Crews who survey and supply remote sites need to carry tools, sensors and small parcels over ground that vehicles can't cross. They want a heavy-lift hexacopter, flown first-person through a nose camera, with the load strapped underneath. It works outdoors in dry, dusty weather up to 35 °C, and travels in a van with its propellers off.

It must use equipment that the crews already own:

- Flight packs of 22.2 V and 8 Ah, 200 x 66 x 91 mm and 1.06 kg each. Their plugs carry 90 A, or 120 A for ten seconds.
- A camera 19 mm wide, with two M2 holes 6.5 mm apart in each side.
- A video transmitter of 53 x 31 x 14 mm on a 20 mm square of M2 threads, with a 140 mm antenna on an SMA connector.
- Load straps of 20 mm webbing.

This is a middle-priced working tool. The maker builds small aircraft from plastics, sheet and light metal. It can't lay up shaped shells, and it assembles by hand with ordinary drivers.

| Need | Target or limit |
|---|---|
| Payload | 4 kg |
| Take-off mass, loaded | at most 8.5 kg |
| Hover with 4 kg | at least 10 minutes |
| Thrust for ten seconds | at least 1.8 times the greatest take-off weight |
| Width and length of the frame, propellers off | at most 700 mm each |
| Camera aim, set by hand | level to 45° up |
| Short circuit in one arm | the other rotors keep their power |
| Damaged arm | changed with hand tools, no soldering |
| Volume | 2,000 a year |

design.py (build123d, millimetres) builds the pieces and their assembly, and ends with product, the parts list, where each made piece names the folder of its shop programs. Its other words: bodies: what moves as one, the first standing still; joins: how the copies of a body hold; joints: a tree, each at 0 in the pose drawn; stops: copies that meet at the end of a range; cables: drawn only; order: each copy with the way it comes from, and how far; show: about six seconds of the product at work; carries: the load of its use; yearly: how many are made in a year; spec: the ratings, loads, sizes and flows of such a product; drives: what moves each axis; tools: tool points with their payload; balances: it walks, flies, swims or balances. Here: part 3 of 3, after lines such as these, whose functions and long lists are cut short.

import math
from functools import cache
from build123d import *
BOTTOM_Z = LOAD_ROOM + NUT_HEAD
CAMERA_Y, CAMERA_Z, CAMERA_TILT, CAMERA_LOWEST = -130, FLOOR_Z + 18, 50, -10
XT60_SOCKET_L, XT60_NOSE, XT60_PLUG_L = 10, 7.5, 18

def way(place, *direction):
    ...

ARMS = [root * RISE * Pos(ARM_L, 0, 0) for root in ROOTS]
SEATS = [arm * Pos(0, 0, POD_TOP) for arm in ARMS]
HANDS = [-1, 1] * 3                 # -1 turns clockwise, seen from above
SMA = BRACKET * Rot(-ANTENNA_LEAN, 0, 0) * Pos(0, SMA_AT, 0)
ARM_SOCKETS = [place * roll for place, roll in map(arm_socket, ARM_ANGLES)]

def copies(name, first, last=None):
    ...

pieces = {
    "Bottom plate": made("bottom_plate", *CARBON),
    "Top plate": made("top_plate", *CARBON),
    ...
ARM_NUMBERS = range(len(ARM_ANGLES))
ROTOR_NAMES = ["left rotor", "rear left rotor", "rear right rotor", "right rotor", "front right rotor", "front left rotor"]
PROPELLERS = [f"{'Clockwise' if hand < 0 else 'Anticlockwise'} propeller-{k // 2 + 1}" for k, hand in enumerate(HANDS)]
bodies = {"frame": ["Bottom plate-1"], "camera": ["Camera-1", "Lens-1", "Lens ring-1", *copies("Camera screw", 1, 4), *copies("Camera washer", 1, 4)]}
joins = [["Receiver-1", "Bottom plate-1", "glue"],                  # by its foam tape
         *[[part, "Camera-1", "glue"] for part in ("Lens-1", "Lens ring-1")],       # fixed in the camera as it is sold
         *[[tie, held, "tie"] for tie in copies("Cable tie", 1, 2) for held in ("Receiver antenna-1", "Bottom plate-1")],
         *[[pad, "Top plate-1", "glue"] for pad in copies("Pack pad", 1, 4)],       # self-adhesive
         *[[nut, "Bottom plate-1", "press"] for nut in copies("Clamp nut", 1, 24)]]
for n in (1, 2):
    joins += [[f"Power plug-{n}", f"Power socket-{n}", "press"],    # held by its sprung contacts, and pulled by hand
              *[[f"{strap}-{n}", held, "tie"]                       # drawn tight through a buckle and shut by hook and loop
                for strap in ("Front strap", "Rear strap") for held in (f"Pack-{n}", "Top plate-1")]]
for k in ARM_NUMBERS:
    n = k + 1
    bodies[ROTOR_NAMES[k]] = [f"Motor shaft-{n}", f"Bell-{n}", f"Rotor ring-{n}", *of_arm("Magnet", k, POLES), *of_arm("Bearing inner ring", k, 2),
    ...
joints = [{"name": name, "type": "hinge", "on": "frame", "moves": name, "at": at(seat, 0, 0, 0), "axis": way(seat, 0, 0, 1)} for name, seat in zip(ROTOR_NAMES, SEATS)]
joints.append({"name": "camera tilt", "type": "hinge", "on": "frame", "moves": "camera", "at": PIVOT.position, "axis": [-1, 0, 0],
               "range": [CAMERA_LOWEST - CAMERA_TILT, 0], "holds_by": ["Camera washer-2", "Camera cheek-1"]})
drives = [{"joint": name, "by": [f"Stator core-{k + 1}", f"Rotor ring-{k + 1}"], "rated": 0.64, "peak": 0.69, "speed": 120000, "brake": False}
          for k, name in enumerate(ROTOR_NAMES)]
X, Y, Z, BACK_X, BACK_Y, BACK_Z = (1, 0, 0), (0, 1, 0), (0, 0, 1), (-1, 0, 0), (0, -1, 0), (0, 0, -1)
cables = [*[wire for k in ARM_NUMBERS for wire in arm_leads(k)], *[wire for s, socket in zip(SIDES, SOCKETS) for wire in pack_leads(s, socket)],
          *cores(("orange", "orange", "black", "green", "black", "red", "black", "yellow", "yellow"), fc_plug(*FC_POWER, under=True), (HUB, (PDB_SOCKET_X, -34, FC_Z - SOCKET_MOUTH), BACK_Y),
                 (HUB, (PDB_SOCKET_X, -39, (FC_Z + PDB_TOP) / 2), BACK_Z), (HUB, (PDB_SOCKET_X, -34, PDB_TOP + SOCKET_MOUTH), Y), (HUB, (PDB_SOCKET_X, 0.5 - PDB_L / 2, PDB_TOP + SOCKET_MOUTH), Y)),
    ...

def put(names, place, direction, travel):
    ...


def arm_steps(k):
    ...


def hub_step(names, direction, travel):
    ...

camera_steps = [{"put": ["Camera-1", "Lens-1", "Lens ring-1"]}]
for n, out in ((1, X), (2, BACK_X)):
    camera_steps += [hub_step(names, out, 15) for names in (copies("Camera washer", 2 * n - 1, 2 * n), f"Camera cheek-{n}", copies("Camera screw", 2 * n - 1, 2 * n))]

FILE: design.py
bracket_steps = [{"put": ["Antenna bracket-1"]}, put("Antenna bulkhead-1", SMA, BACK_Z, 30), put("Bulkhead nut-1", SMA, Z, 30)]
deck_steps = [{"put": ["Top plate-1"]}, hub_step(copies("Pack pad", 1, 4), Z, 10)]

# The distribution board comes with its eight sockets soldered on; the power sockets lie out over the tail until the deck is on.
order = [{"put": ["Bottom plate-1"]}, hub_step(copies("Clamp nut", 1, 24), BACK_Z, 30), hub_step(copies("Stack screw", 1, 4), BACK_Z, 40), hub_step(copies("Stack spacer", 1, 4), Z, 35),
         hub_step("Distribution board-1", Z, 30), hub_step(copies("Stack standoff", 1, 4), Z, 30),
         hub_step(copies("Arm socket", 1, 6), Z, 15), {"put": copies("Socket tie", 1, 6), "in_place": "tied"},
         {"group": "flight controller", "steps": [{"put": ["Flight controller-1"]}, hub_step(copies("Stack grommet", 1, 4), Z, 10)]},
         hub_step("@flight controller", Z, 20), hub_step(copies("Stack nut", 1, 4), Z, 15),
         hub_step("Video transmitter-1", Z, 20), hub_step(copies("Transmitter screw", 1, 4), BACK_Z, 12), hub_step("Receiver-1", Z, 10),
         hub_step("Receiver antenna-1", Z, 10), {"put": copies("Cable tie", 1, 2), "in_place": "tied"}]
for k in ARM_NUMBERS:
    order += [{"group": f"arm {k + 1}", "steps": arm_steps(k)}, hub_step(f"@arm {k + 1}", Z, 40),
              {"put": [f"Arm plug-{k + 1}"], "path": [way(ARM_SOCKETS[k], XT60_NOSE + 1, 0, 0), [0, 0, 35]]}]
order += [{"group": "camera mount", "steps": camera_steps}, hub_step("@camera mount", Z, 40), {"group": "deck", "steps": deck_steps}, hub_step("@deck", Z, 40),
          hub_step(copies("Clamp bolt", 1, 24), Z, 25), hub_step(copies("Power socket", 1, 2), Y, 30), hub_step(copies("Socket screw", 1, 2), BACK_Z, 45),
          {"group": "antenna mount", "steps": bracket_steps}, hub_step("@antenna mount", Y, 30), hub_step(copies("Bracket screw", 1, 2), BACK_Z, 45),
          put("Video antenna-1", SMA, Z, 15)]
for k in ARM_NUMBERS:
    order += [put(PROPELLERS[k], ARMS[k], Z, 25), put(f"Propeller nut-{k + 1}", ARMS[k], Z, 15)]
order += [*[hub_step([f"Pack-{n}", f"Balance plug-{n}"], Z, 100) for n in (1, 2)],
          {"put": [*copies("Front strap", 1, 2), *copies("Rear strap", 1, 2)], "in_place": "threaded"}, hub_step(copies("Power plug", 1, 2), Z, 15)]


def spin(turns):
    return {name: 360 * turns * hand for name, hand in zip(ROTOR_NAMES, HANDS)}


product = {
    "name": "Heavy-lift FPV hexacopter",
    "yearly": 2000,
    "pieces": pieces,
    "bodies": bodies,
    "joins": joins,
    "joints": joints,
    "stops": [{"joint": "camera tilt", "at": end, "between": ["Camera screw-2", "Camera cheek-1"]} for end in (CAMERA_LOWEST - CAMERA_TILT, 0)],
    "drives": drives,
    "balances": True,
    "tools": [{"on": "Bottom plate-1", "at": [0, 0, BOTTOM_Z], "payload_kg": 4}],
    "cables": cables,
    "order": order,
    "show": [{"move": {"camera tilt": CAMERA_LOWEST - CAMERA_TILT}, "seconds": 0.8}, {"move": {"camera tilt": -20, **spin(1)}, "seconds": 1.4},
             {"move": spin(7), "seconds": 3, "steady": True}, {"move": {"camera tilt": 0, **spin(8)}, "seconds": 1}],
    "carries": [{"on": ["Bottom plate-1"], "newtons": 50}],
    "spec": {"grams": 3886, "volts": 22.2, "watts": 2660,           # 1,762 g and two packs of 1,062 g; 120 A in a loaded hover
             "loads": [{"on": "Motor base-1", "newtons": 37, "way": way(SEATS[0], *Z)}],       # one rotor's thrust at 60 A
             "mates": [["Motor base-1", "PCD 19"], ["Distribution board-1", "holes 30.5"], ["Motor shaft-1", "M5"]]},
}
